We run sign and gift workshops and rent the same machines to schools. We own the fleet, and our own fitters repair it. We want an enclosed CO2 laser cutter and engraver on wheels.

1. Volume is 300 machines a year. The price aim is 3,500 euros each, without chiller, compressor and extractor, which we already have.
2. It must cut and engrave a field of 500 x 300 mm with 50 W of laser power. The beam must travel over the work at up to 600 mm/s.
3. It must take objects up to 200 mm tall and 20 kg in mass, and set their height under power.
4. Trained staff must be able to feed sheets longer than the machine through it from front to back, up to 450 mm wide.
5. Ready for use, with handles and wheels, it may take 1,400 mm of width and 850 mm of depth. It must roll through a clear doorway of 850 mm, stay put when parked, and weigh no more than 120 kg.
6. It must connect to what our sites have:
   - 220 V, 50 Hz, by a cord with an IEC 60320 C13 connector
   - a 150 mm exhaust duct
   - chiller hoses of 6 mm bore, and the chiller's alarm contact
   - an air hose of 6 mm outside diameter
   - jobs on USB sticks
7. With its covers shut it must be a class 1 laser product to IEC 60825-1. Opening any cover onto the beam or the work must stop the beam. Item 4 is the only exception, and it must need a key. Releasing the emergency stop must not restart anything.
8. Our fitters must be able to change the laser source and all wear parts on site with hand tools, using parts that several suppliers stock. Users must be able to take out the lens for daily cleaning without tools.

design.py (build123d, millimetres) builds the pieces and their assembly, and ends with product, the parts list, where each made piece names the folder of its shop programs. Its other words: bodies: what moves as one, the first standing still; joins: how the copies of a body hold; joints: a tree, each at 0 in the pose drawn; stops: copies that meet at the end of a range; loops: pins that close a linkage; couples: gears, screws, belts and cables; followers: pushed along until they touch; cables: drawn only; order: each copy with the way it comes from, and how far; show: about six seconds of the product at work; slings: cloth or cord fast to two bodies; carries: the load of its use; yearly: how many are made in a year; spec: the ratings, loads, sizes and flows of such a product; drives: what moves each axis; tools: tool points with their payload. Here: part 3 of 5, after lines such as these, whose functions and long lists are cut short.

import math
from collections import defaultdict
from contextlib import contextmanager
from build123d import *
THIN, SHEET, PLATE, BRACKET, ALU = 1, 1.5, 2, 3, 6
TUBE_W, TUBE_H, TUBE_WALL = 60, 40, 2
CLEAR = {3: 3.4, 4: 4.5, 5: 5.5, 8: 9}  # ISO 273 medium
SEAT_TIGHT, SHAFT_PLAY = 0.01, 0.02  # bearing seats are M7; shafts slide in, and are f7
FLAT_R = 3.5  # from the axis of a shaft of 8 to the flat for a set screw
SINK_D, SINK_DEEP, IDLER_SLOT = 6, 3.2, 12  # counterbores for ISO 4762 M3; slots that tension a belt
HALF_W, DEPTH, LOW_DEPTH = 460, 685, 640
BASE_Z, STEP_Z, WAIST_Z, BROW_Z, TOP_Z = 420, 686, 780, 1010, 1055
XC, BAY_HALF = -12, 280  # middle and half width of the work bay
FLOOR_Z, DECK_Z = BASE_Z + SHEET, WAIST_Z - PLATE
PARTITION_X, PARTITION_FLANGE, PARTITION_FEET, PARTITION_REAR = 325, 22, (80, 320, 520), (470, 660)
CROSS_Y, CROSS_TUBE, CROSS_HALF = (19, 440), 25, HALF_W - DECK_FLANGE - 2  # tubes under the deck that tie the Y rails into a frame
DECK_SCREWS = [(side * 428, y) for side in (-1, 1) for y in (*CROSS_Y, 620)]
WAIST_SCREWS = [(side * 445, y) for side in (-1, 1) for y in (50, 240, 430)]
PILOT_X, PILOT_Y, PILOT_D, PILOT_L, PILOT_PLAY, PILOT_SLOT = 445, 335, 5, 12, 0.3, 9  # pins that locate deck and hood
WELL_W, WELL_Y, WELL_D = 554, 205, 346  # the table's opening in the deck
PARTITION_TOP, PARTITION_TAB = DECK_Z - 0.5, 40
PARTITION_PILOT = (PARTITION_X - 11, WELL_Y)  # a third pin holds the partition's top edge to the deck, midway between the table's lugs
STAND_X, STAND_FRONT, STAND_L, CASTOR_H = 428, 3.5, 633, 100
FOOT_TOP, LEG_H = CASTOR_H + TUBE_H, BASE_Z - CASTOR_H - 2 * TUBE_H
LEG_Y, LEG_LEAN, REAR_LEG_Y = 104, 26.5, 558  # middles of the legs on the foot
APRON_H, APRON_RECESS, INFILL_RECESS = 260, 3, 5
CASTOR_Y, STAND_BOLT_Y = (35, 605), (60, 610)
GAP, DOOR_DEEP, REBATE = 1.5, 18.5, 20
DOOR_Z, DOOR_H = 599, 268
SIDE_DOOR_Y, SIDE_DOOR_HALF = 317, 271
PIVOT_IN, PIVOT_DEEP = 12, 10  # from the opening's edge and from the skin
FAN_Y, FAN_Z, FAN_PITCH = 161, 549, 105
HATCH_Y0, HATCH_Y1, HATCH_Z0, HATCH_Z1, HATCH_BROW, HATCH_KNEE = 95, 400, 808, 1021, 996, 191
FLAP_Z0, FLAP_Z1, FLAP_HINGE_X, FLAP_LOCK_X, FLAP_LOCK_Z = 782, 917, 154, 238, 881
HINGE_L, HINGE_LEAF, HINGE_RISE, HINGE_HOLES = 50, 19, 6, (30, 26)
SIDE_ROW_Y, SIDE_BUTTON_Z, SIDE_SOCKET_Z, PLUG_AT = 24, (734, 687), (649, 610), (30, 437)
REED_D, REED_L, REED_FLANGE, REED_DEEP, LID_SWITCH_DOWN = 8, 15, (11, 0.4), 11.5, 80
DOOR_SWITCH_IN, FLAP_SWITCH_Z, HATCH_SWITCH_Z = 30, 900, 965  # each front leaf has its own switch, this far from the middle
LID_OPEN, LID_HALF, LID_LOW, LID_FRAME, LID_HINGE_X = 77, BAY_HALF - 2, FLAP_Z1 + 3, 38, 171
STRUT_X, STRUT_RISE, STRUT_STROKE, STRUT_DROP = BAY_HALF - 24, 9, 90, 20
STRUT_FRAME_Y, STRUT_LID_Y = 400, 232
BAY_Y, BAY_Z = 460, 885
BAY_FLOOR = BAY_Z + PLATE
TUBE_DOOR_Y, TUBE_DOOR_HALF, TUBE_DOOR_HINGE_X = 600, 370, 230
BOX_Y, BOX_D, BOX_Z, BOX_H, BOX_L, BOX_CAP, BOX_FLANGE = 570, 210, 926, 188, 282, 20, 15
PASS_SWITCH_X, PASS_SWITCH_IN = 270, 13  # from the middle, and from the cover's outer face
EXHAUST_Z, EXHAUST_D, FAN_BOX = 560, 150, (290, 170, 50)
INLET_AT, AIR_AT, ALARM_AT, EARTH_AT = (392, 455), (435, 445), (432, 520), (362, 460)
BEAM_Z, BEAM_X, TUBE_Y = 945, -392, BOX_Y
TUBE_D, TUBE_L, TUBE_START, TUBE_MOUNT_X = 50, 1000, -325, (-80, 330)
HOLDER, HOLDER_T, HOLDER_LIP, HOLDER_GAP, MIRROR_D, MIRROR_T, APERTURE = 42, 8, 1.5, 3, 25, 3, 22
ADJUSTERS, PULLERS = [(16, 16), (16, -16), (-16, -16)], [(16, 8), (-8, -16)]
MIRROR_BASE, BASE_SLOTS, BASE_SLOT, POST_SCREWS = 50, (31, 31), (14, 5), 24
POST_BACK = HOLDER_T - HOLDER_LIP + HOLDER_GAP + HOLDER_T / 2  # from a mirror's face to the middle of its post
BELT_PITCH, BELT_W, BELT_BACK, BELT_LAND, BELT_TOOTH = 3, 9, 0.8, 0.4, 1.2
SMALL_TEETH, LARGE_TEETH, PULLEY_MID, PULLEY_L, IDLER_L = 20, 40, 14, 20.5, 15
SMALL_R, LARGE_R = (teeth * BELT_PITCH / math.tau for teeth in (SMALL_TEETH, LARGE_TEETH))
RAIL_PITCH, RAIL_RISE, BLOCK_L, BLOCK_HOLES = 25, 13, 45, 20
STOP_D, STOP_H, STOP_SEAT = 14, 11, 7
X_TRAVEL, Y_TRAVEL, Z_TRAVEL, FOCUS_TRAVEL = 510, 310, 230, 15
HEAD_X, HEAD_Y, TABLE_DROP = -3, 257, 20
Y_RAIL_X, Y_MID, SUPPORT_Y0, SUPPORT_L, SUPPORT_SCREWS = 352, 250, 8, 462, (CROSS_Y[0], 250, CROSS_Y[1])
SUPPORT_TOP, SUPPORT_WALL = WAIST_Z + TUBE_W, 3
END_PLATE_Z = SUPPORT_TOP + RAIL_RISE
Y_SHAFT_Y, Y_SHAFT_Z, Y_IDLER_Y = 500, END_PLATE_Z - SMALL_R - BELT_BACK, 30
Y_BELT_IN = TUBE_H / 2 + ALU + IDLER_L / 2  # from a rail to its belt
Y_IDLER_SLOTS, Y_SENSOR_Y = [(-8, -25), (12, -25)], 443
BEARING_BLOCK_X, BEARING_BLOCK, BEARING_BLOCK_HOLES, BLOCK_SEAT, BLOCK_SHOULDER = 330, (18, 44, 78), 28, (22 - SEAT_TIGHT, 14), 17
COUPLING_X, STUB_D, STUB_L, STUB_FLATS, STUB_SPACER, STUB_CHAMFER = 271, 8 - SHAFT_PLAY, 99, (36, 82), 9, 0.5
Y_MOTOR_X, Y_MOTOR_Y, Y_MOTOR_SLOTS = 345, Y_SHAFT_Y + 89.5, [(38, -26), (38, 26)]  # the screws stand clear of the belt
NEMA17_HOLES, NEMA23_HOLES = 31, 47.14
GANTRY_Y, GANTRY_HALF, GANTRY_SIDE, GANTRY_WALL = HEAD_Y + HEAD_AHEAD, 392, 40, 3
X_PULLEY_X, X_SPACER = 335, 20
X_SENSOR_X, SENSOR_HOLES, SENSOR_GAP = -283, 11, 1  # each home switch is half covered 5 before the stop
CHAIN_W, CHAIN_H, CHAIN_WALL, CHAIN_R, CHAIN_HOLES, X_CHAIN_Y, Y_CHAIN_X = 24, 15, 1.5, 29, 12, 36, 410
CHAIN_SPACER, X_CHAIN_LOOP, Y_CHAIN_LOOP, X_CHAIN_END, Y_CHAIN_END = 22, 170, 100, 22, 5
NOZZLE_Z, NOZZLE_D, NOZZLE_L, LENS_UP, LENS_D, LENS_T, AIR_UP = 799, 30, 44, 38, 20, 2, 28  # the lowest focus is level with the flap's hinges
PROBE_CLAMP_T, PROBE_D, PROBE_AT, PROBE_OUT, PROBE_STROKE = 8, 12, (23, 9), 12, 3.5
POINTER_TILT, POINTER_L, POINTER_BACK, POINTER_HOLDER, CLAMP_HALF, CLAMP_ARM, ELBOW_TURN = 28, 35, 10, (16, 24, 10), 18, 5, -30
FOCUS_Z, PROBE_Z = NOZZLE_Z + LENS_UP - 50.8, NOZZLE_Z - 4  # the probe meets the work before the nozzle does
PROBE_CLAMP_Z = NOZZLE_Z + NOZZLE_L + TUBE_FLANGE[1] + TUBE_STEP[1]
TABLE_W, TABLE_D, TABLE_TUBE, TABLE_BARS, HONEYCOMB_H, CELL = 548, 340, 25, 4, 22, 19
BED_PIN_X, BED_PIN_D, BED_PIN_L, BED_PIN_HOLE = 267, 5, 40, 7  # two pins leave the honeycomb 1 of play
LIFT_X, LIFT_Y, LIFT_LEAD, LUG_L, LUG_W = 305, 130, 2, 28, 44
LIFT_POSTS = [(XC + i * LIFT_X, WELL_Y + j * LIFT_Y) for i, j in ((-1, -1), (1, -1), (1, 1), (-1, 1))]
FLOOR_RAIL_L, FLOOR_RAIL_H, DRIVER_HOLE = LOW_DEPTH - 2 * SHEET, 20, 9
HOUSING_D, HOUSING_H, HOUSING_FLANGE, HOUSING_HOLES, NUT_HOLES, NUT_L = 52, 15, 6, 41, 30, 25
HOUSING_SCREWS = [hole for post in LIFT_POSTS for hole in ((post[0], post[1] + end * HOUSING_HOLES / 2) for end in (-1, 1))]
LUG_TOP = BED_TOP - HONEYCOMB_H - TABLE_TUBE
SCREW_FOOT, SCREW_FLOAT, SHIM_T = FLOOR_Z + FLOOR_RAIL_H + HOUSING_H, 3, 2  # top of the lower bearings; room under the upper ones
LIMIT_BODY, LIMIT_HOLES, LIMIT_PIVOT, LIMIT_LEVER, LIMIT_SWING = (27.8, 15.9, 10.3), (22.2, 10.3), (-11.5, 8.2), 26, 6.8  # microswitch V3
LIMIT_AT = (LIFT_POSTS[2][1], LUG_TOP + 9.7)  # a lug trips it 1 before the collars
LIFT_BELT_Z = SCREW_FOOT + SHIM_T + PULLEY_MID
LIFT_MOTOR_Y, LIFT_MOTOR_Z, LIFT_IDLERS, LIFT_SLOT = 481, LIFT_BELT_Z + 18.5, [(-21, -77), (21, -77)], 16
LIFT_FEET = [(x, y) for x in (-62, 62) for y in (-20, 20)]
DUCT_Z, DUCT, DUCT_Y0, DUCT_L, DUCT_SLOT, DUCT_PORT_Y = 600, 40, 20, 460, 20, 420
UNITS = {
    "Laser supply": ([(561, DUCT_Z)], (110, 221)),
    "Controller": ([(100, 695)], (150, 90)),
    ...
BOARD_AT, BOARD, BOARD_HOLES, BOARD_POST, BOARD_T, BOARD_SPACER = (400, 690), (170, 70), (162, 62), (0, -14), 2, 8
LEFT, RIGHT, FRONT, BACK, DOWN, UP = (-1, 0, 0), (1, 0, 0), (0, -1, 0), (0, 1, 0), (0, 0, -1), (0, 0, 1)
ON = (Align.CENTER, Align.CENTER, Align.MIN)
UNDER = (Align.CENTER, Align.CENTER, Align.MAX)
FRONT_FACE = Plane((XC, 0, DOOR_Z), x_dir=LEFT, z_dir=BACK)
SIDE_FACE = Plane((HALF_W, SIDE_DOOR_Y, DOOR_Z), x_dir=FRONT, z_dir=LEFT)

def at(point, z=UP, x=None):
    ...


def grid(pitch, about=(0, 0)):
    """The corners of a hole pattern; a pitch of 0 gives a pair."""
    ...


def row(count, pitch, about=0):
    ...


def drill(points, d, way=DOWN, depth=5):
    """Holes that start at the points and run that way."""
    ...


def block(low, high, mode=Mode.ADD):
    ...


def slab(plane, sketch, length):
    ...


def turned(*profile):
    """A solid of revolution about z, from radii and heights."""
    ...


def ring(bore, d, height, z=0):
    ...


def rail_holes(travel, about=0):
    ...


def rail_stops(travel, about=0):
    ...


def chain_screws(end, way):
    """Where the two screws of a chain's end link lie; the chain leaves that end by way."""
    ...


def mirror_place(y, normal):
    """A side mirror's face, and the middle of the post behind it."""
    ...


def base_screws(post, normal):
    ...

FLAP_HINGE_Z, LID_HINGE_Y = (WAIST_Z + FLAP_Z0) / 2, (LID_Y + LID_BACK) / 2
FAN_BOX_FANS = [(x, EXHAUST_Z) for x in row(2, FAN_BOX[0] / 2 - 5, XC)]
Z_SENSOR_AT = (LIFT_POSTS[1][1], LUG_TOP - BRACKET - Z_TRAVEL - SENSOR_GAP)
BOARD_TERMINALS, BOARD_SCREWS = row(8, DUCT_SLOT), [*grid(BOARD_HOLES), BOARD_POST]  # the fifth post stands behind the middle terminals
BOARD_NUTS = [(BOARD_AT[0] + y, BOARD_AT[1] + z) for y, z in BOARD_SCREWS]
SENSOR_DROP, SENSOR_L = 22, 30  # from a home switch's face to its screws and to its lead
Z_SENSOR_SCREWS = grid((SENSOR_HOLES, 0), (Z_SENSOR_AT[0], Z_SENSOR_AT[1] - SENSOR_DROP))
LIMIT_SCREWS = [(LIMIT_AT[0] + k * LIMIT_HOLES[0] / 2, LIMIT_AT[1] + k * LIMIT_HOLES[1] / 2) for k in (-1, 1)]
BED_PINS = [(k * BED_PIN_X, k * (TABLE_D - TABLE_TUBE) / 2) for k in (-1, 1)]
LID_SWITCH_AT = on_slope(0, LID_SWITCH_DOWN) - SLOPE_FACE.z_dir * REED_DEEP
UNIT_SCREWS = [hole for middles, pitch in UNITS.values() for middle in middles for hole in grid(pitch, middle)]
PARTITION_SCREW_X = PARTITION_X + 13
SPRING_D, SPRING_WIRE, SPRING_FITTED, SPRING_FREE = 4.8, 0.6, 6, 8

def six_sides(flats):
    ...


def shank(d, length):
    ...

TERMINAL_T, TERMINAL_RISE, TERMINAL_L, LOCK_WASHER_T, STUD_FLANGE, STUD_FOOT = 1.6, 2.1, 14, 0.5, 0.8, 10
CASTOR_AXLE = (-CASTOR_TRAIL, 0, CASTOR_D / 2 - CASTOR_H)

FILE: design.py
def unit_foot(name, margin=6):
    pitch = UNITS[name][1]
    Box(max(pitch[0] + 2 * margin, 20), max(pitch[1] + 2 * margin, 20), PLATE, align=ON)
    drill([(*hole, PLATE) for hole in grid(pitch)], CLEAR[4], DOWN, PLATE)


def terminals(x0, x1, y, way, high=40):
    """A screw terminal block whose mouths face along y by way."""
    block((x0, y - way * 10, 0), (x1, y, high))
    drill([(x, y - way * 5, high) for x in row(int((x1 - x0) // 8), 8, (x0 + x1) / 2)], 4, DOWN, 3)


def make_laser_supply():
    with BuildPart() as supply:
        unit_foot("Laser supply")
        Box(144, 207, 91, align=ON)
        block((-80, -20, 2), (-72, 20, 40))  # mains and control terminals
        with BuildSketch(Plane.YZ.offset(-72)):  # fan grille
            with Locations((-62, 48)):
                for radius in (36, 28, 20, 12):
                    Circle(radius)
                    Circle(radius - 5, mode=Mode.SUBTRACT)
        extrude(amount=3, mode=Mode.SUBTRACT)
        with Locations(at((-30, 103.5, 60), BACK)):
            Cone(8, 5, 14, align=ON)  # high-voltage boot
    return supply.part


def make_controller():
    with BuildPart() as controller:
        unit_foot("Controller", 5)
        Box(138, 110, 30, align=ON)
        terminals(-68, 68, -64, -1)
    return controller.part


def make_stepper_driver():
    with BuildPart() as driver:
        unit_foot("Stepper driver", 5)
        with Locations((0, UNITS["Stepper driver"][1][1] / 2 + 5, 0)):
            Box(CLEAR[4], 10, PLATE, align=ON, mode=Mode.SUBTRACT)  # open, so that it slides out from under its upper screw
        Box(34, 108, 75, align=ON)
        with Locations(*[(-17, 0, z) for z in row(7, 9, 40)]):
            Box(16, 108, 5, mode=Mode.SUBTRACT)  # cooling fins
        block((6, -64, 4), (17, -54, 44))
        block((-17, -64, 4), (-6, -54, 44))
    return driver.part


def make_motor_supply():
    with BuildPart() as supply:
        unit_foot("Motor supply", 5)
        Box(215, 115, 36, align=ON)
        terminals(-100, 100, 62, 1)
        with Locations((0, -10, 36)):
            with GridLocations(12, 36, 14, 2):
                Box(4, 28, 4, mode=Mode.SUBTRACT)
    return supply.part


def make_contactor():
    with BuildPart() as contactor:
        unit_foot("Contactor", 5)
        Box(44, 56, 78, align=ON)
        terminals(-22, 22, 38, 1, 50)
        terminals(-22, 22, -38, -1, 50)
    return contactor.part


def make_terminal_strip():
    with BuildPart() as strip:
        unit_foot("Terminal strip", 5)
        terminals(-33, 33, 10, 1)
        terminals(-33, 33, -10, -1)
    return strip.part


def make_air_valve():
    with BuildPart() as valve:
        unit_foot("Air valve", 5)
        Box(24, 30, 30, align=ON)
        block((-11, -13, 30), (11, 13, 62))  # coil
        with Locations(at((0, 0, 18), BACK)):
            Cylinder(6, 64)
        drill([(0, -32, 18)], 4, BACK, 64)
    return valve.part


def make_cable_duct():
    with BuildPart() as duct:
        Box(DUCT_L, DUCT, DUCT, align=ON)
        block((-DUCT_L, PLATE - DUCT / 2, PLATE), (DUCT_L, DUCT / 2 - PLATE, DUCT), Mode.SUBTRACT)
        with Locations(*[(x, 0, PLATE) for x in row(DUCT_L // DUCT_SLOT, DUCT_SLOT)]):
            Box(10, DUCT, DUCT, align=ON, mode=Mode.SUBTRACT)
        drill([(*hole, PLATE) for hole in grid(UNITS["Cable duct"][1])], CLEAR[4])
        drill([(DUCT_PORT_Y - DUCT_Y0 - DUCT_L / 2, 0, PLATE)], 26)
    return duct.part


def make_flow_switch():
    with BuildPart() as switch:
        Box(20, 46, PLATE, align=ON)
        Box(50, 24, 46, align=ON)
        with Locations(at((0, 0, 33), RIGHT)):
            Cylinder(4, 86)
        drill([(-43, 0, 33)], 5, RIGHT, 86)
        drill([(*hole, PLATE) for hole in grid((0, 36))], CLEAR[4])
    return switch.part


# ---------------------------------------------------------------- bought: tube and optics

TUBE_STUBS = (32, TUBE_L - 32)  # water out and in


def make_laser_tube():  # from its output end along z: bore, water jacket and gas reservoir
    r, end = TUBE_D / 2, TUBE_L - 12
    with BuildPart() as tube:
        add(turned((4, 12), (13, 12), (13, 48), (r, 62), (r, TUBE_L - 62), (13, TUBE_L - 48), (13, end), (4, end)))
        add(ring(11, 21, TUBE_L - 50, 25), mode=Mode.SUBTRACT)
        add(ring(24, TUBE_D - 4, TUBE_L - 130, 65), mode=Mode.SUBTRACT)
        with Locations(*[at((0, 12, z), BACK) for z in TUBE_STUBS]):
            Cylinder(4, 22, align=ON)
        drill([(0, 8, z) for z in TUBE_STUBS], 5, BACK, 30)
    return tube.part


def make_tube_electrode():  # holds the end mirror
    return turned((0, 4), (6, 4), (6, 0), (15, 0), (15, 12), (0, 12))


def make_lens():
    with BuildPart() as lens:
        Cylinder(LENS_D / 2, LENS_T, align=ON)
    return lens.part


def make_o_ring():
    with BuildPart() as seal:
        Torus(9.25, 0.75)
    return seal.part


def make_air_elbow():
    with BuildPart() as elbow:
        add(turned(*shank(5, 4)[1:], (5, 0), (5, 18), (0, 18), (0, -4)))
        with Locations(at((0, 0, 12.5), RIGHT)):
            Cylinder(5.5, 18, align=ON)
        drill([(0, 0, -4)], 2.5, UP, 17)
        drill([(18, 0, 12.5)], 6, LEFT, 18)
    return elbow.part


PROBE_FOOT = PROBE_Z + PROBE_OUT - PROBE_CLAMP_Z


def make_focus_probe():
    return turned((2.05, PROBE_FOOT), (PROBE_D / 2, PROBE_FOOT), (PROBE_D / 2, PROBE_CLAMP_T), (0, PROBE_CLAMP_T), (0, PROBE_FOOT + PROBE_OUT), (2.05, PROBE_FOOT + PROBE_OUT))


def make_probe_plunger():  # it switches after 0.3
    tip, top = PROBE_FOOT - PROBE_OUT, PROBE_FOOT + PROBE_OUT - PROBE_STROKE
    return turned((0, tip), (3.5, tip), (4, tip + 0.5), (4, tip + 2), (2, tip + 2), (2, top), (0, top))


def make_red_pointer():
    front = POINTER_BACK - POINTER_L
    return turned((0, front + 3), (2, front + 3), (2, front), (PROBE_D / 2, front), (PROBE_D / 2, POINTER_BACK), (0, POINTER_BACK))


# ---------------------------------------------------------------- bought: drives

def rail(travel):  # MGN12
    with BuildPart() as bar:
        with BuildSketch(Plane.YZ):
            Polygon((-6, 0), (6, 0), (6, 3.6), (5, 5), (6, 6.4), (6, 8), (-6, 8), (-6, 6.4), (-5, 5), (-6, 3.6), align=None)
        extrude(amount=(travel + BLOCK_L) / 2, both=True)
        with Locations(*[(x, 0, 8) for x in rail_holes(travel)]):
            CounterBoreHole(1.75, 3, 4.5)
    return bar.part


def make_rail_block():  # MGN12H
    with BuildPart() as carriage:
        block((-16.2, -13.5, 3), (16.2, 13.5, RAIL_RISE))
        block((-BLOCK_L / 2, -13, 3), (BLOCK_L / 2, 13, RAIL_RISE - 0.5))
        with BuildSketch(Plane.YZ):
            Polygon((-6.05, 0), (6.05, 0), (6.05, 3.6), (5.05, 5), (6.05, 6.4), (6.05, 8.1), (-6.05, 8.1), (-6.05, 6.4), (-5.05, 5), (-6.05, 3.6), align=None)
        extrude(amount=BLOCK_L, both=True, mode=Mode.SUBTRACT)
        drill([(*hole, RAIL_RISE) for hole in grid((BLOCK_HOLES, BLOCK_HOLES))], 3, DOWN, 4)
    return carriage.part


def stepper(side, length, pitch, pilot, shaft):
    with BuildPart() as motor:
        Box(side, side, length, align=UNDER)
        chamfer(motor.edges().filter_by(Axis.Z), 4)
        Cylinder(pilot / 2, 1.6, align=ON)
        drill([(0, 0, 1.6)], shaft + 0.2, DOWN, 7)
        drill([(0, 0, -5)], 0.55 * side + 0.4, DOWN, length - 12)  # the rotor turns here
        if side > 50:
            with Locations(*[(x, y, -5) for x, y in grid((side, side))]):
                Box(19, 19, length, align=UNDER, mode=Mode.SUBTRACT)
        drill([(*hole, 0) for hole in grid((pitch, pitch))], 5.1 if side > 50 else 3, DOWN, 5)
        block((-8, side / 2, 2 - length), (8, side / 2 + 6, 11 - length))  # socket
    return motor.part


def rotor(side, length, shaft, out):
    with BuildPart() as core:
        add(turned((0, 7.2 - length), (0.275 * side, 7.2 - length), (0.275 * side, -5.2), (shaft / 2, -5.2), (shaft / 2, out - 0.5), (shaft / 2 - 0.5, out), (0, out)))
        block((shaft / 2 - 0.5, -shaft, 5), (shaft, shaft, out), Mode.SUBTRACT)
    return core.part


def pulley(teeth, bore):  # HTD 3M
    r = teeth * BELT_PITCH / math.tau - BELT_LAND
    with BuildPart() as wheel:
        add(turned((bore / 2, 0), (hub(bore), 0), (hub(bore), 7.5), (r + 2, 7.5), (r + 2, 8.75), (r, 8.75), (r, 19.25), (r + 2, 19.25), (r + 2, PULLEY_L), (bore / 2, PULLEY_L)))
        with Locations((0, 0, PULLEY_MID)):
            with PolarLocations(r - 0.35, teeth):
                Cylinder(0.95, 10.5, mode=Mode.SUBTRACT)
        drill([(hub(bore), 0, SET_SCREW_UP)], 4, LEFT, hub(bore))
    return wheel.part


SET_SCREW_UP = 3.75


def hub(bore):
    return bore / 2 + 4.5


def make_idler_wheel():  # runs on two shielded bearings
    r = SMALL_R - BELT_LAND
    return turned((4.05, -6.5), (r + 2, -6.5), (r + 2, -5.25), (r, -5.25), (r, 5.25), (r + 2, 5.25), (r + 2, 6.5), (4.05, 6.5))


def make_idler_race():
    half = IDLER_L / 2
    return turned((2.55, -half), (5, -half), (5, -6.6), (4, -6.6), (4, 6.6), (5, 6.6), (5, half), (2.55, half))


def make_coupling():
    with BuildPart() as coupling:
        add(ring(8, 20, 25, -12.5))
        for k, z in enumerate(row(4, 2.5)):
            block((-10, (-1) ** k * -2, z - 0.3), (10, (-1) ** k * 10, z + 0.3), Mode.SUBTRACT)
        for end in (-1, 1):
            block((3, -0.4, end * 6), (10, 0.4, end * 12.5), Mode.SUBTRACT)
    return coupling.part


def belt_line(wheels, out, teeth):
    """One face of a belt; wheels: x, y and pitch radius, anticlockwise, with a negative radius for those on its back."""
    centres, radii = [Vector(x, y, -BELT_W / 2) for x, y, _ in wheels], [r + out for _, _, r in wheels]
    spans = [centres[(k + 1) % len(wheels)] - centre for k, centre in enumerate(centres)]
    normals = [span.normalized().rotate(Axis.Z, -math.degrees(math.acos((radii[k] - radii[(k + 1) % len(wheels)]) / span.length))) for k, span in enumerate(spans)]
    edges = []
    for k, (centre, r, normal) in enumerate(zip(centres, radii, normals)):
        wrap = (math.degrees(math.atan2(normals[k - 1].cross(normal).Z, normals[k - 1].dot(normal))) * math.copysign(1, r)) % 360
        a, b = centre + normal * r, centre + spans[k] + normal * radii[(k + 1) % len(wheels)]
        edges.append(Edge.make_three_point_arc(centre + normals[k - 1] * r, centre + normals[k - 1].rotate(Axis.Z, math.copysign(wrap / 2, r)) * r, a))
        along, count = (b - a).normalized(), int(((b - a).length - 16) // BELT_PITCH) * teeth
        flanks = [(a + b) / 2 + along * (s + u) - normal * h for s in row(count, BELT_PITCH) for u, h in ((-1, 0), (-0.5, BELT_TOOTH), (0.5, BELT_TOOTH), (1, 0))]
        edges += [Edge.make_line(p, q) for p, q in zip([a, *flanks], [*flanks, b])]
    return Wire(edges)


def belt(wheels):
    band = Face(belt_line(wheels, BELT_BACK, False), [belt_line(wheels, -BELT_LAND, True)])
    return Part([Solid.extrude(band, (0, 0, BELT_W))])


def make_lift_belt():
    back, posts = BELT_LAND - SMALL_R - BELT_BACK, [(x - XC, y, LARGE_R) for x, y in LIFT_POSTS]
    left, right = [(x, LIFT_MOTOR_Y + y, back) for x, y in LIFT_IDLERS]
    return belt([*posts[:3], right, (0, LIFT_MOTOR_Y, SMALL_R), left, posts[3]])


# Along a lead screw, from the top of its lower bearing: the ends of its fine thread and of its Tr12 x 2
SCREW_END, SCREW_NECK, SCREW_LOW, SCREW_HIGH = -14, -8, SHIM_T + PULLEY_L, DECK_Z - HOUSING_H - SCREW_FLOAT - SCREW_FOOT


def make_lead_screw():  # its journals of 8 lie under the thread's root of 9.5; a nut locks its foot in one bearing, and its top floats in the other
    r, top = (8 - SHAFT_PLAY) / 2, SCREW_HIGH + SCREW_FLOAT + 9
    with BuildPart() as screw:
        add(turned((0, SCREW_END), (3.5, SCREW_END), (4, SCREW_END + 0.5), (4, SCREW_NECK), (r, SCREW_NECK), (r, SCREW_LOW), (6, SCREW_LOW),
                   (6, SCREW_HIGH), (r, SCREW_HIGH), (r, top - 1), (r - 1, top), (0, top)))
        with Locations((FLAT_R + 1, 0, SHIM_T + SET_SCREW_UP)):
            Box(2, 8, 6, mode=Mode.SUBTRACT)  # for the pulley's set screw
    return screw.part


def make_lead_nut():
    with BuildPart() as body:
        add(turned((6.05, 0), (19, 0), (19, -5), (10, -5), (10, -NUT_L), (6.05, -NUT_L)))
        drill([(*hole, 0) for hole in grid((0, NUT_HOLES))], 4)
    return body.part


def energy_chain(fixed, moving, loop, upper_hole):
    """Its lower run lies on z = 0 and ends at x = fixed, its upper run at x = moving; the bend's middle is x = loop."""
    def band(height):
        with BuildSketch() as shape:
            with Locations((loop + 500, CHAIN_R + CHAIN_H / 2)):
                SlotCenterToCenter(1000, 2 * CHAIN_R + height)
                SlotCenterToCenter(1000, 2 * CHAIN_R - height, mode=Mode.SUBTRACT)
            for end, y in ((fixed, -CHAIN_H), (moving, CHAIN_R + CHAIN_H / 2)):
                with Locations((end, y)):
                    Rectangle(2000, CHAIN_R + 1.5 * CHAIN_H, align=Align.MIN, mode=Mode.SUBTRACT)
        return shape.sketch
    top, inside = 2 * CHAIN_R + CHAIN_H, CHAIN_W - 2 * CHAIN_WALL
    with BuildPart() as chain:
        add(slab(Plane.XZ.offset(-CHAIN_W / 2), band(CHAIN_H), CHAIN_W))
        add(slab(Plane.XZ.offset(-inside / 2), band(CHAIN_H - 2 * CHAIN_WALL), inside), mode=Mode.SUBTRACT)
        for end, z in ((fixed, CHAIN_H / 2), (moving, top - CHAIN_H / 2)):
            with Locations(*[(x, 0, z) for x in range(int(end) - 34, int(loop), -20)]):
                Box(10, inside, CHAIN_H, mode=Mode.SUBTRACT)
        with Locations(*[Location((loop, 0, top / 2), (0, turn, 0)) * Location((-CHAIN_R, 0, 0)) for turn in row(5, 36)]):
            Box(2 * CHAIN_H, inside, 8, mode=Mode.SUBTRACT)
        drill([(x, 0, 0) for x in chain_screws(fixed, -1)], CLEAR[3], UP)
        drill([(x, 0, CHAIN_H) for x in chain_screws(fixed, -1)], 7)
        drill([(x, 0, top - CHAIN_H) for x in chain_screws(moving, -1)], CLEAR[3], UP)
        drill([(x, 0, top) for x in chain_screws(moving, -1)], upper_hole)
    return chain.part


X_CHAIN_MOVING, Y_CHAIN_MOVING = HEAD_X - XC + X_CHAIN_END, GANTRY_Y - Y_MID + Y_CHAIN_END
X_CHAIN_BEND, Y_CHAIN_BEND = X_CHAIN_MOVING / 2 - X_CHAIN_LOOP - X_CHAIN_END, Y_CHAIN_MOVING / 2 - Y_CHAIN_LOOP - Y_CHAIN_END


def make_x_chain():
    return energy_chain(0, X_CHAIN_MOVING, X_CHAIN_BEND, 7)


def make_y_chain():
    return energy_chain(0, Y_CHAIN_MOVING, Y_CHAIN_BEND, CLEAR[3])


def make_honeycomb():
    step = CELL * math.sqrt(3) / 2
    cell = six_sides(CELL - 0.4).wire().rotate(Axis.Z, 30)
    cells = [cell.moved(Location((x + (k % 2 - 0.5) * CELL / 2, y, 0))) for k, y in enumerate(row(19, step)) for x in row(27, CELL)]
    holes = [Wire.make_circle(BED_PIN_HOLE / 2).moved(Location(pin)) for pin in BED_PINS]
    return Part([Solid.extrude(Face(Wire.make_rect(TABLE_W, TABLE_D), cells + holes), (0, 0, HONEYCOMB_H))])


def make_x_belt():
    return belt([(0, 0, SMALL_R), (2 * X_PULLEY_X, 0, SMALL_R)])


def make_y_belt():
    return belt([(0, 0, SMALL_R), (Y_SHAFT_Y - Y_IDLER_Y, 0, SMALL_R)])


def make_reduction_belt():
    return belt([(0, 0, LARGE_R), (Y_MOTOR_Y - Y_SHAFT_Y, 0, SMALL_R)])


# ---------------------------------------------------------------- where each copy stands, on which body, and when it goes in

# Set screws, pivot screws and all screws of gantry, head, idlers and lock cams go in with medium threadlocker.
PLACES, BODIES = defaultdict(list), defaultdict(list, frame=[])
ORDER, JOINS, JOINTS, STOPS, LOOPS, COUPLES, FOLLOWERS, DRIVES = [], [], [], [], [], [], [], []
benches = [ORDER]


def copy(piece, place, body="frame"):
    PLACES[piece].append(place if isinstance(place, Location) else Location(place))
    BODIES[body].append(f"{piece}-{len(PLACES[piece])}")
    return BODIES[body][-1]


def step(copies, way, travel, then=(), **how):
    """The copies come from that way; then lists the further moves that lead out of the machine."""
    route = {"path": [list(Vector(move)) for move in (Vector(way).normalized() * travel, *then)]} if then else {"from": list(Vector(way)), "travel": travel}
    benches[-1].append({"put": list(copies), **(route if benches[-1] and not how else how)})
    return copies


def put(piece, place, way=UP, travel=30, body="frame", then=()):
    return step([copy(piece, place, body)], way, travel, then)[0]


def push(piece, points, way, body="frame", travel=20, x=None, then=()):
    """Copies whose own z is the way that they come from."""
    return step([copy(piece, at(point, way, x), body) for point in points], way, travel, then)


def screws(piece, points, way, body="frame", then=()):
    return push(piece, points, way, body, int(piece.rpartition("x")[2]) + 2, then=then)


def join(how, one, *others):
    JOINS.extend([one, other, how] for other in others)


def clinch(size, sheet, points, way):
    join("press", sheet, *push(f"Clinch nut M{size}", points, way, body_of(sheet), 5))


def rivet(size, tube, points, way):
    join("crimp", tube, *step([copy(f"Rivet nut M{size}", at(point, -Vector(way)), body_of(tube)) for point in points], way, 15))


def body_of(name):
    return next(body for body, members in BODIES.items() if name in members)


def line_edge(piece, places):
    step([copy(piece, place) for place in places], UP, 0, in_place="wound")


@contextmanager
def aside(name, way, travel):
    """What is put in here is built on a bench of its own, and goes in as one."""
    benches.append([])
    yield
    ORDER.append({"group": name, "steps": benches.pop()})
    step(["@" + name], way, travel)


def joint(name, kind, on, point, axis, span=None, **more):
    JOINTS.append({"name": name, "type": kind, "on": on, "moves": name, "at": list(Vector(point)), "axis": list(Vector(axis)), **({"range": span} if span else {}), **more})


def stop(name, value, *between):
    STOPS.append({"joint": name, "at": value, "between": list(between)})


def facing(point, z, y):
    return at(point, z, Vector(y).cross(Vector(z)))


def spot(place, x=0, y=0, z=0):
    return (place * Location((x, y, z))).position


def way_of(place, way=UP):
    return spot(place, *way) - place.position


def spots(place, holes, z=0):
    return [spot(place, *hole, z) for hole in holes]


HERE, HAND = Location(), {-1: "left", 1: "right"}


def turned_about_x(y, z, angle):
    return Location((0, y, z), (angle, 0, 0)) * Location((0, -y, -z))

LID = turned_about_x(LID_HINGE_Y, TOP_Z + HINGE_RISE, -LID_OPEN)
STRUT_LOW = Vector(0, STRUT_FRAME_Y, TOP_Z - REBATE - SHEET - STRUT_DROP)
STRUT_SHUT = Vector(0, STRUT_LID_Y, TOP_Z - REBATE - STRUT_DROP)
STRUT_HIGH = spot(LID, *STRUT_SHUT)
STRUT_L = (STRUT_HIGH - STRUT_LOW).length


# Earth studs: z stands off the sheet, and the lead leaves along x
EARTHS = {
    "cabinet": at((EARTH_AT[0], LOW_DEPTH - SHEET, EARTH_AT[1]), FRONT, DOWN),
    "partition": at((PARTITION_X + PLATE, 92, 470), RIGHT, UP),
    "deck": at((375, 400, DECK_Z), DOWN, FRONT),
    "hood": at((348, 478, BAY_FLOOR), UP, BACK),
    "tube box": at((530, 510, BOX_Z - BOX_H / 2 + SHEET), UP, LEFT),
    "tube door": at((290, TUBE_DOOR_Y + 12, TOP_Z - SHEET), DOWN, RIGHT),
    "fan door": at((HALF_W - SHEET, 85, 700), LEFT, DOWN),
    "side door": at((HALF_W - SHEET, 549, 700), LEFT, DOWN),
    "right hatch": at((HALF_W - SHEET, 365, 880), LEFT, DOWN),
}


def earth(name, sheet):  # the stud is welded on before the coat, and the lug follows after it
    place, body, z = EARTHS[name], body_of(sheet), STUD_FLANGE
    join("weld", sheet, put("Earth stud", place, way_of(place), 15, body))
    for piece, high in (("Serrated washer", LOCK_WASHER_T), ("Ring terminal", TERMINAL_T), ("Nut M4", 0)):
        put(piece, place * Location((0, 0, z)), way_of(place), 15, body)
        z += high


# Guard switches: z points to the magnet
GUARDS = {
    **{f"{HAND[side]} door": at((XC + side * DOOR_SWITCH_IN, REED_DEEP, DOOR_Z - DOOR_H / 2), UP, RIGHT) for side in (-1, 1)},
    "flap": at((XC + BAY_HALF, REED_DEEP, FLAP_SWITCH_Z), LEFT, UP),
    **{f"lid {HAND[side]}": at(LID_SWITCH_AT + (XC + side * BAY_HALF, 0, 0), (-side, 0, 0), UP) for side in (-1, 1)},
    **{f"{HAND[side]} hatch": at((side * (HALF_W - REED_DEEP), HATCH_Y0, HATCH_SWITCH_Z), BACK, UP) for side in (-1, 1)},
    **{f"rear cover {HAND[side]}": at((side * PASS_SWITCH_X, DEPTH + SHEET - PASS_SWITCH_IN, BAY_Z), DOWN, RIGHT) for side in (-1, 1)},
}


def fit_guard_switch(name, sheet):
    join("snap", sheet, put("Guard switch", GUARDS[name], way_of(GUARDS[name]), 20))


def fit_guard_magnet(name, sheet, gap, swing=HERE):
    place = swing * GUARDS[name] * at((0, 0, gap), DOWN, RIGHT)
    join("snap", sheet, put("Guard magnet", place, way_of(place), 20, body_of(sheet)))


FLAP_HINGES = [at((x, 0, FLAP_HINGE_Z), FRONT, RIGHT) for x in row(2, 2 * FLAP_HINGE_X, XC)]
LID_HINGES = [at((x, LID_HINGE_Y, TOP_Z), UP, LEFT) for x in row(2, 2 * LID_HINGE_X, XC)]


def fit_hinges(places, body, swing=HERE):
    for place in places:
        step([copy("Hinge fixed leaf", place), copy("Hinge moving leaf", swing * place, body)], way_of(place), 20)


def screw_hinges(places, side, body="frame"):
    """The screws of the fixed (-1) or the moving (1) leaves."""
    for place in places:
        screws("Button screw M4x6", spots(place, grid((HINGE_HOLES[0], 0), (0, side * HINGE_HOLES[1] / 2)), -SHEET), way_of(place, DOWN), body)


def build_stand():
    middle, outer = STAND_FRONT + STAND_L / 2, STAND_X + TUBE_W / 2
    lean, legs = math.radians(LEG_LEAN), {}
    with aside("stand", UP, 0):
        for side in (-1, 1):
            x = side * STAND_X
            with aside(f"stand end {HAND[side]}", (side, 0, 0), 50):
                foot = put("Stand foot", (x, middle, CASTOR_H + TUBE_H / 2))
                for y, way in zip(CASTOR_Y, (FRONT, BACK)):
                    join("weld", foot, put("Castor pad", (x, y, CASTOR_H + TUBE_WALL), way, 60))
                legs[side] = (put("Front leg", Location((x, LEG_Y + LEG_H / 2 * math.tan(lean), FOOT_TOP + LEG_H / 2), (-LEG_LEAN, 0, 0))),
                              put("Rear leg", (x, REAR_LEG_Y, FOOT_TOP + LEG_H / 2)))
                beam = put("Stand beam", (x, middle, BASE_Z - TUBE_H / 2))
                infill = put("Stand infill", at((side * (outer - INFILL_RECESS) - THIN / 2, REAR_LEG_Y - TUBE_H / 2, FOOT_TOP), RIGHT, BACK), (side, 0, 0))
                for tube, z in ((foot, CASTOR_H + TUBE_H / 2), (beam, BASE_Z - TUBE_H / 2)):
                    join("weld", tube, *legs[side], infill)  # MIG
                    for y, way in ((STAND_FRONT, FRONT), (STAND_FRONT + STAND_L, BACK)):
                        join("weld", tube, *push("Tube cap", [(x, y, z)], way, x=RIGHT))
        front = Location((0, LEG_Y, FOOT_TOP), (-LEG_LEAN, 0, 0)) * Location((0, APRON_RECESS - TUBE_H / 2, 2))
        join("weld", put("Stand apron", front, FRONT, 60), legs[-1][0], legs[1][0])
        join("weld", put("Stand apron", at((0, REAR_LEG_Y + TUBE_H / 2 - APRON_RECESS, FOOT_TOP + 6), UP, LEFT), BACK, 60), legs[-1][1], legs[1][1])
        for x in (-STAND_X, STAND_X):
            for y in CASTOR_Y:
                step([copy("Castor fork", (x, y, CASTOR_H)), copy("Castor wheel", at(Vector(x, y, CASTOR_H) + CASTOR_AXLE, BACK))], DOWN, 30)


def pivot_points(face, half):
    """For each door of a pair, its two pivots on the sills, with the way into the opening."""
    return {hinge: [(face.from_local_coords((hinge * (half - PIVOT_IN), end * DOOR_H / 2, PIVOT_DEEP)), Vector(0, 0, -end)) for end in (-1, 1)] for hinge in (-1, 1)}


def build_wall(piece, way, face=None, half=None):
    with aside(piece.lower(), way, 60):
        panel = put(piece, HERE)
        if way[0]:
            clinch(5, panel, [(x, y, DECK_Z - SHEET) for x, y in DECK_SCREWS + WAIST_SCREWS if x * way[0] > 0], DOWN)
            join("press", panel, put("Pilot pin", (way[0] * PILOT_X, PILOT_Y, DECK_Z - SHEET), DOWN, 15))
        if face:
            for pivots in pivot_points(face, half).values():
                for point, inward in pivots:
                    clinch(4, panel, [point - inward * SHEET], -inward)
            join("weld", panel, put("Door post", face.location * Location((0, 0, DOOR_DEEP)), face.z_dir))
    return panel


def build_cabinet():
    bolts, face = [(x, y) for x in (-STAND_X, STAND_X) for y in STAND_BOLT_Y], LOW_DEPTH - SHEET - FAN_BOX[2]
    with aside("cabinet", UP, 30):
        floor = put("Cabinet floor", HERE)
        clinch(4, floor, [(XC + x, LIFT_MOTOR_Y + y, BASE_Z) for x, y in LIFT_FEET], DOWN)
        join("weld", floor, *push("Weld nut", [(*bolt, FLOOR_Z) for bolt in bolts], UP))
        rails = push("Floor rail", [(XC + side * LIFT_X, LOW_DEPTH / 2, FLOOR_Z + FLOOR_RAIL_H / 2) for side in (-1, 1)], UP, x=RIGHT)
        join("weld", floor, *rails)  # stitched
        with aside("rear panel", BACK, 80):
            rear = put("Rear panel", HERE)
            earth("cabinet", rear)
            with aside("fan box", FRONT, 30):
                box = put("Fan box", at((XC, face, EXHAUST_Z), BACK, RIGHT))
                clinch(4, box, [(x, face + PLATE, z) for middle in FAN_BOX_FANS for x, z in grid((FAN_PITCH, FAN_PITCH), middle)], BACK)
            join("weld", rear, box)
            join("weld", rear, put("Exhaust spigot", at((XC, LOW_DEPTH, EXHAUST_Z), BACK), BACK))
        front = build_wall("Front panel", FRONT, FRONT_FACE, BAY_HALF)
        sides = [build_wall("Left panel", LEFT), build_wall("Right panel", RIGHT, SIDE_FACE, SIDE_DOOR_HALF)]
        join("weld", floor, rear, front, *sides)  # TIG, corner seams ground flush
        join("weld", front, *sides, *rails)
        join("weld", rear, *sides, *rails)
    push("Cap screw M8x12", [(*bolt, BASE_Z - TUBE_WALL) for bolt in bolts], DOWN, travel=55)
    for side in (-1, 1):
        fit_guard_switch(f"{HAND[side]} door", front)
    fit_hinges(FLAP_HINGES, "flap")
    screw_hinges(FLAP_HINGES, -1)
    for middle in FAN_BOX_FANS:
        place = at((middle[0], face, middle[1]), FRONT, RIGHT)
        put("Extraction fan", place, FRONT)
        put("Fan guard", place * Location((0, 0, 38)), FRONT)
        screws("Cap screw M4x45", spots(place, grid((FAN_PITCH, FAN_PITCH)), 38 + 1.5), FRONT)


def bearing(place, seat, body, way, travel=12):
    """A 608 that is pressed into its seat by its outer ring; its shaft slides in."""
    outer, _ = step([copy("Bearing 608 outer ring", place), copy("Bearing 608 inner ring", place, body)], way, travel)
    join("press", seat, outer)


def fit_pulley(piece, place, bore, body, way, flat=0.5):
    wheel = put(piece, place, way, 30, body)
    put("Set screw M4x5", place * at((bore / 2 - flat + 5, 0, SET_SCREW_UP), RIGHT), way_of(place, RIGHT), 8, body)
    return wheel


def fit_idler(name, place, on):
    """An idler whose race begins at the place."""
    middle = place * Location((0, 0, IDLER_L / 2))
    wheel = step([copy("Idler race", middle, on), copy("Idler wheel", middle, name)], way_of(place), 20)[1]
    joint(name, "hinge", on, middle.position, way_of(place))
    return wheel


def fit_motor(piece, name, place, on="frame"):
    parts = step([copy(piece, place, on), copy(piece + " rotor", place, name)], way_of(place, DOWN), 30)
    joint(name, "hinge", on, place.position, way_of(place))
    return parts


def fit_home_switch(face, back, body="frame"):
    place = facing(face, *back)
    put("Home switch", place, back[1], 20, body)
    screws("Button screw M3x14", [spot(place, x, 10, -SENSOR_DROP) for x in row(2, SENSOR_HOLES)], back[1], body)


def belted(follower, driver, wheels, band, **more):
    COUPLES.append({"follows": follower, "drive": driver, "between": list(wheels), "belt": band, **more})


PULLED = -360 / (SMALL_TEETH * BELT_PITCH)  # degrees of a small pulley for each mm of its belt


SPINDLES = [f"lift screw {k}" for k in (1, 2, 3, 4)]


def fit_lead_screws():
    """Each goes in on its own, with its nut, lower collar, pulley and lower bearing."""
    found = []
    for post, name in zip(LIFT_POSTS, SPINDLES):
        with aside(name, UP, 380):
            screw, lead_nut = step([copy("Lead screw", (*post, SCREW_FOOT), name), copy("Lead nut", (*post, LUG_TOP - TABLE_DROP - BRACKET), "table")], UP, 0)
            collar = put("Collar", (*post, LUG_TOP - Z_TRAVEL - BRACKET - NUT_L - 8), DOWN, 80, name)
            join("clamp", screw, collar)
            wheel = put("Large pulley", (*post, LIFT_BELT_Z - PULLEY_MID), DOWN, 45, name)
            push("Set screw M4x5", [(post[0] + hub(8), post[1], LIFT_BELT_Z - PULLEY_MID + SET_SCREW_UP)], RIGHT, name, 8)
            put("Shim ring", (*post, SCREW_FOOT), DOWN, 20, name)
            with aside(name + " foot", DOWN, 30):
                bearing((*post, SCREW_FOOT - 7), put("Bearing housing", (*post, SCREW_FOOT - HOUSING_H)), name, UP)
            put("Shim ring", (*post, SCREW_FOOT - 7 - SHIM_T), DOWN, 20, name)
            push("Thin nut M8", [(*post, SCREW_FOOT - 7 - SHIM_T)], DOWN, name)
        joint(name, "hinge", "frame", (*post, SCREW_FOOT), UP)
        COUPLES.append({"follows": name, "drive": "table", "ratio": -360 / LIFT_LEAD, "between": [screw, lead_nut], "unit": True})
        found.append((screw, lead_nut, collar, wheel))
    push("Cap screw M4x8", [(*hole, FLOOR_Z + FLOOR_RAIL_H - TUBE_WALL) for hole in HOUSING_SCREWS], DOWN, travel=40)
    return zip(*found)


def build_table():
    lug_top, lugs, rails = LUG_TOP - TABLE_DROP, [], []
    z = lug_top + TABLE_TUBE / 2
    with aside("table", UP, 380):
        rails.append(put("Table rail", at((XC, WELL_Y + BED_PINS[0][1], z), UP, LEFT), body="table"))
        bars = step([copy("Table bar", (x, WELL_Y, z), "table") for x in row(TABLE_BARS, (TABLE_W - TABLE_TUBE) / (TABLE_BARS - 1), XC)], BACK, 30)
        rails.append(put("Table rail", (XC, WELL_Y + BED_PINS[1][1], z), BACK, body="table"))
        for post in LIFT_POSTS:
            lugs.append(put("Table lug", at((*post, lug_top), UP, RIGHT if post[0] > XC else LEFT), DOWN, body="table"))
            join("weld", lugs[-1], bars[-1 if post[0] > XC else 0])
        for tube, (x, y) in zip(rails, BED_PINS):
            join("weld", tube, *bars)
            join("press", tube, put("Bed pin", (XC + x, WELL_Y + y, lug_top), UP, 35, "table"))
    screws("Cap screw M4x8", [(*hole, lug_top) for post in LIFT_POSTS for hole in grid((0, NUT_HOLES), post)], UP, "table")
    join("rests", put("Honeycomb", (XC, WELL_Y, lug_top + TABLE_TUBE), UP, 60, "table"), *rails)
    joint("table", "slide", "frame", (XC, WELL_Y, lug_top), UP, [TABLE_DROP - Z_TRAVEL, TABLE_DROP])
    return lugs


LIMIT = at((PARTITION_X, *LIMIT_AT), LEFT, BACK)


def fit_limit_switch(lug):
    lever = step([copy("Limit switch", LIMIT), copy("Limit lever", LIMIT, "top limit")], UP, 40)[1]
    screws("Button screw M3x14", [(PARTITION_X - LIMIT_BODY[2], *hole) for hole in LIMIT_SCREWS], LEFT)
    joint("top limit", "hinge", "frame", spot(LIMIT, *LIMIT_PIVOT, LIMIT_BODY[2] / 2), RIGHT, [0, LIMIT_SWING])
    FOLLOWERS.append({"joint": "top limit", "between": [lever, lug], "toward": -1})


def build_lift(spindles, nuts, lower_collars, wheels):
    with aside("lift drive", UP, 380):
        top = Location((XC, LIFT_MOTOR_Y, LIFT_MOTOR_Z))
        bracket = put("Lift motor bracket", top)
        clinch(5, bracket, spots(top, grid((NEMA23_HOLES, NEMA23_HOLES)), -BRACKET), DOWN)
        motor = fit_motor("Large stepper", "lift motor", top * at((0, 0, 0), DOWN, BACK))
        screws("Cap screw M5x12", spots(top, grid((NEMA23_HOLES, NEMA23_HOLES)), 5), UP)
        pinion = fit_pulley("Small pulley", at((XC, LIFT_MOTOR_Y, LIFT_BELT_Z + PULLEY_MID), DOWN, BACK), 8, "lift motor", DOWN)
        idlers = []
        for k, point in enumerate(spots(top, LIFT_IDLERS, -BRACKET), 1):
            push("Spacer 5x8", [point], DOWN)
            idlers.append(fit_idler(f"lift idler {k}", at(point + (0, 0, -8), DOWN), "frame"))
            screws("Cap screw M5x35", [point + (0, 0, -8 - IDLER_L)], DOWN)
            push("Lock nut M5", [point + (0, 0, BRACKET)], UP)
    screws("Cap screw M4x8", [(XC + x, LIFT_MOTOR_Y + y, FLOOR_Z + BRACKET) for x, y in LIFT_FEET], UP)
    # endless: dropped over the screws' tops and laid on the pulleys while the idlers are slack
    band = step([copy("Lift belt", (XC, 0, LIFT_BELT_Z))], UP, 0, in_place="threaded")[0]
    belted("lift motor", SPINDLES[1], (pinion, wheels[1]), band)
    for k, idler in enumerate(idlers, 1):
        belted(f"lift idler {k}", SPINDLES[1], (idler, wheels[1]), band, crossed=True)
    lugs = build_table()
    fit_limit_switch(lugs[2])
    for post, name, screw in zip(LIFT_POSTS, SPINDLES, spindles):
        collar = put("Collar", (*post, LUG_TOP), UP, 50, name)
        join("clamp", screw, collar)
        with aside(name + " top", UP, 30):
            bearing((*post, DECK_Z - HOUSING_H), put("Bearing housing", at((*post, DECK_Z), DOWN, RIGHT)), name, DOWN)
    stop("table", TABLE_DROP, lugs[-1], collar)
    stop("table", TABLE_DROP - Z_TRAVEL, nuts[0], lower_collars[0])
    DRIVES.append({"joint": "table", "by": motor, "rated": 1000, "peak": 2000, "speed": 10})  # 0.6 N m, 2:1, lead 2, 27% through the nuts


def fit_panel_unit(piece, point, way, thread, cap=None, x=None, then=()):
    place = at(point, way, x)
    step([copy(name, place) for name in (piece, cap) if name], way, 45)
    push(f"Panel nut M{thread}", [Vector(point) - Vector(way) * SHEET], -Vector(way), travel=42, then=then)


INLET = at((INLET_AT[0], LOW_DEPTH, INLET_AT[1]), BACK, LEFT)


def build_electrics():
    put("Mains inlet", INLET, BACK)
    screws("Button screw M3x8", spots(INLET, grid((36, 0)), 2.5), BACK)
    push("Nut M3", spots(INLET, grid((36, 0)), -SHEET), FRONT, travel=30, x=UP)
    for piece, (x, z) in (("Air bulkhead", AIR_AT), ("Alarm socket", ALARM_AT)):
        fit_panel_unit(piece, (x, LOW_DEPTH, z), BACK, 12, then=[(-60, 0, 0)])
    for z, cap in zip(SIDE_BUTTON_Z, ("Green cap", "White cap")):
        fit_panel_unit("Push button", (HALF_W, SIDE_ROW_Y, z), RIGHT, 22, cap)
    for z in SIDE_SOCKET_Z:
        fit_panel_unit("USB socket", (HALF_W, SIDE_ROW_Y, z), RIGHT, 16, x=UP)
    fit_panel_unit("Blanking plug", (HALF_W, *PLUG_AT), RIGHT, 16)
    face = Plane.YZ.offset(PARTITION_X + PLATE)
    with aside("electrics", UP, 380):
        wall = put("Partition", HERE)
        earth("partition", wall)
        clinch(4, wall, [(PARTITION_X, *hole) for hole in UNIT_SCREWS], LEFT)
        clinch(3, wall, [(PARTITION_X, *hole) for hole in BOARD_NUTS], LEFT)
        clinch(3, wall, [(PARTITION_X + PLATE, *hole) for hole in Z_SENSOR_SCREWS + LIMIT_SCREWS], RIGHT)
        clinch(4, wall, [(PARTITION_SCREW_X, y, FLOOR_Z + PLATE) for y in PARTITION_FEET], UP)
        clinch(4, wall, [(PARTITION_SCREW_X, LOW_DEPTH - SHEET - PLATE, z) for z in PARTITION_REAR], FRONT)
        join("press", wall, put("Pilot pin", (*PARTITION_PILOT, PARTITION_TOP - PLATE), DOWN, 15))
        for piece, (middles, pitch) in UNITS.items():
            for middle in middles:
                place = face.location * Location((*middle, 0))
                put(piece, place, RIGHT)
                screws("Button screw M4x6", spots(place, grid(pitch), PLATE), RIGHT)
        place = face.location * Location((*BOARD_AT, BOARD_SPACER))
        push("Spacer 3x8", spots(place, BOARD_SCREWS, -BOARD_SPACER), RIGHT)
        put("Interlock board", place, RIGHT)
        screws("Button screw M3x14", spots(place, BOARD_SCREWS, BOARD_T), RIGHT)
        fit_home_switch((PARTITION_X, *Z_SENSOR_AT), (UP, LEFT))
    screws("Button screw M4x6", [(PARTITION_SCREW_X, y, BASE_Z) for y in PARTITION_FEET], DOWN)
    screws("Button screw M4x6", [(PARTITION_SCREW_X, LOW_DEPTH, z) for z in PARTITION_REAR], BACK)


def fit_rail(piece, origin, along, travel, position, on, body):
    """A rail with its screws, its block and its two stops."""
    place = at(origin, UP, along)
    put(piece, place, body=on)
    screws("Cap screw M3x8", spots(place, [(x, 0) for x in rail_holes(travel)], 3.5), UP, on)
    carriage = put(piece + " block", place * Location((position, 0, 0)), along, (travel + BLOCK_L) / 2 - position + 30, body)
    ends = [(x, 0) for x in rail_stops(travel)]
    buffers = push("Rail stop", spots(place, ends), UP, on)
    screws("Cap screw M3x12", spots(place, ends, STOP_SEAT), UP, on)
    return carriage, buffers


def build_y_axis():
    stubs, wheels, bands, idlers = {}, {}, {}, {}
    for side in (-1, 1):
        x, out = XC + side * Y_RAIL_X, Vector(side, 0, 0)
        with aside(f"rail support {HAND[side]}", UP, 30):
            support = put("Rail support", (x, SUPPORT_Y0 + SUPPORT_L / 2, WAIST_Z + TUBE_W / 2))
            rivet(5, support, [(x, y, WAIST_Z) for y in SUPPORT_SCREWS], DOWN)
            rivet(4, support, [(x - side * TUBE_H / 2, Y_IDLER_Y + y, Y_SHAFT_Z + z) for y, z in Y_IDLER_SLOTS], -out)
        push("Cap screw M5x12", [(x, y, DECK_Z - SHEET * (y in CROSS_Y)) for y in SUPPORT_SCREWS], DOWN, travel=40)
        carriage, buffers = fit_rail("Y rail", (x, Y_MID, SUPPORT_TOP), BACK, Y_TRAVEL, GANTRY_Y - Y_MID, "frame", "gantry")
        face = Vector(x - side * (TUBE_H / 2 + ALU), Y_IDLER_Y, Y_SHAFT_Z)
        put("Y idler plate", at(face + out * ALU * (side < 0), RIGHT, BACK), -out)
        screws("Button screw M4x12", [face + (0, y, z) for y, z in Y_IDLER_SLOTS], -out)
        idlers[side] = fit_idler(f"y idler {HAND[side]}", at(face, -out), "frame")
        screws("Cap screw M5x20", [face - out * IDLER_L], -out)
    for buffer, end in zip(buffers, (-1, 1)):
        stop("gantry", Y_MID + end * Y_TRAVEL / 2 - GANTRY_Y, carriage, buffer)
    fit_home_switch((XC - Y_RAIL_X - TUBE_H / 2, Y_SENSOR_Y, END_PLATE_Z - SENSOR_GAP), (UP, LEFT))
    for side in (-1, 1):
        out = Vector(side, 0, 0)
        along = lambda x: at((XC + side * x, Y_SHAFT_Y, Y_SHAFT_Z), out, UP)
        outside = BEARING_BLOCK_X + BEARING_BLOCK[0]
        if side > 0:
            shaft = put("Cross shaft", at((XC, Y_SHAFT_Y, Y_SHAFT_Z), RIGHT), RIGHT, 20, "y shaft")
            join("clamp", coupling, shaft)
            coupling = put("Coupling", along(COUPLING_X), RIGHT, 20, "y shaft")
            join("clamp", coupling, shaft)
        with aside(f"y drive end {HAND[side]}", out, 30):
            housing = put("Bearing block", facing((XC + side * BEARING_BLOCK_X, Y_SHAFT_Y, Y_SHAFT_Z), out, UP))
            for deep in (14, 7):
                bearing(along(outside - deep), housing, "y shaft", out, 20)
            with aside(f"stub shaft {HAND[side]}", -out, 50):
                stubs[side] = put("Stub shaft", along(COUPLING_X + 1), body="y shaft")
                wheels[side] = put("Small pulley", along(Y_RAIL_X - Y_BELT_IN - PULLEY_MID), -out, 60, "y shaft")
                put("Set screw M4x5", along(Y_RAIL_X - Y_BELT_IN - PULLEY_MID) * at((8.5, 0, SET_SCREW_UP), RIGHT), UP, 8, "y shaft")
                put("Spacer 8x9", along(outside - BLOCK_SEAT[1] - STUB_SPACER), out, 50, "y shaft")
            put("Shim ring", along(outside), out, 30, "y shaft")
            if side > 0:
                large = fit_pulley("Large pulley", along(outside + SHIM_T), 8, "y shaft", out)
            else:
                join("clamp", stubs[side], put("Stub collar", along(outside + SHIM_T), out, 30, "y shaft"))
        screws("Cap screw M5x12", [(XC + side * (outside - BEARING_BLOCK[0] / 2), y, DECK_Z) for y in row(2, BEARING_BLOCK_HOLES, Y_SHAFT_Y)], DOWN)
        if side < 0:
            coupling = put("Coupling", along(COUPLING_X), RIGHT, 20, "y shaft")
        join("clamp", coupling, stubs[side])
    joint("y shaft", "hinge", "frame", (XC, Y_SHAFT_Y, Y_SHAFT_Z), RIGHT)
    mount = Location((XC + Y_MOTOR_X, Y_MOTOR_Y, Y_SHAFT_Z))
    flange_face, bracket = at(mount.position, RIGHT, UP), put("Y motor bracket", mount)
    clinch(5, bracket, spots(flange_face, grid((NEMA23_HOLES, NEMA23_HOLES)), BRACKET), RIGHT)
    screws("Cap screw M4x8", spots(mount, Y_MOTOR_SLOTS, WAIST_Z + BRACKET - Y_SHAFT_Z), UP)
    motor = fit_motor("Large stepper", "y motor", flange_face)
    screws("Cap screw M5x12", spots(flange_face, grid((NEMA23_HOLES, NEMA23_HOLES)), -5), LEFT)
    pinion = fit_pulley("Small pulley", flange_face * Location((0, 0, 5)), 8, "y motor", RIGHT)
    # endless: laid over both pulleys while the bracket is slack in its slots
    band = step([copy("Reduction belt", at((XC + Y_MOTOR_X + 5 + PULLEY_MID, Y_SHAFT_Y, Y_SHAFT_Z), RIGHT, BACK))], UP, 0, in_place="threaded")[0]
    belted("y motor", "y shaft", (pinion, large), band)
    for side in (-1, 1):
        bands[side] = step([copy("Y belt", at((XC + side * (Y_RAIL_X - Y_BELT_IN), Y_IDLER_Y, Y_SHAFT_Z), RIGHT, BACK))], UP, 0, in_place="threaded")[0]
        belted(f"y idler {HAND[side]}", "y shaft", (idlers[side], wheels[side]), bands[side])
    joint("gantry", "slide", "frame", (XC, GANTRY_Y, END_PLATE_Z), BACK, [Y_MID + end * Y_TRAVEL / 2 - GANTRY_Y for end in (-1, 1)])
    DRIVES.append({"joint": "gantry", "by": motor, "rated": 80, "peak": 240, "speed": 600})  # 0.4 N m running, 2:1, on 9.55 mm
    return wheels[1], bands[1]


def fit_mirror(place, piece, body):
    """A holder with its mirror and ring; the place is the mirror's face, with z toward its back."""
    back = way_of(place)
    put(piece, place * Location((0, 0, -HOLDER_LIP)), body=body)
    put("Mirror", place, back, 20, body)
    put("Mirror ring", place * Location((0, 0, MIRROR_T)), back, 20, body)


def fit_adjusters(place, plate_top, tip, pull_length, body):
    """Three thumb screws whose tips stand at tip, and two sprung screws that pull against them."""
    back = way_of(place)
    push("Thin nut M4", spots(place, ADJUSTERS, plate_top), back, body)
    push("Adjuster", spots(place, ADJUSTERS, tip + 16), back, body)
    push("Mirror spring", spots(place, PULLERS, plate_top), back, body)
    screws(f"Cap screw M3x{pull_length}", spots(place, PULLERS, plate_top + SPRING_FITTED), back, body)


def build_side_mirror(name, where, post_piece, foot, body, then=()):
    face, post = mirror_place(*where)
    place = facing(face, -Vector(where[1]), UP)
    with aside(name, UP, 30):
        base = at((post.X, post.Y, foot), UP, RIGHT if where[1][1] > 0 else FRONT)
        put("Mirror base", base, body=body)
        put(post_piece, place * Location((0, 0, POST_BACK - HOLDER_T / 2)), body=body)
        screws("Cap screw M3x10", [spot(place, x, foot + SINK_DEEP - BEAM_Z, POST_BACK) for x in row(2, POST_SCREWS)], DOWN, body)
        with aside(name + " holder", where[1], 20):
            fit_mirror(place, "Mirror holder", body)
        fit_adjusters(place, POST_BACK + HOLDER_T / 2, HOLDER_T - HOLDER_LIP, 22, body)
    screws("Button screw M4x12", [(*hole, foot + ALU) for hole in base_screws(post, where[1])], UP, body, then)
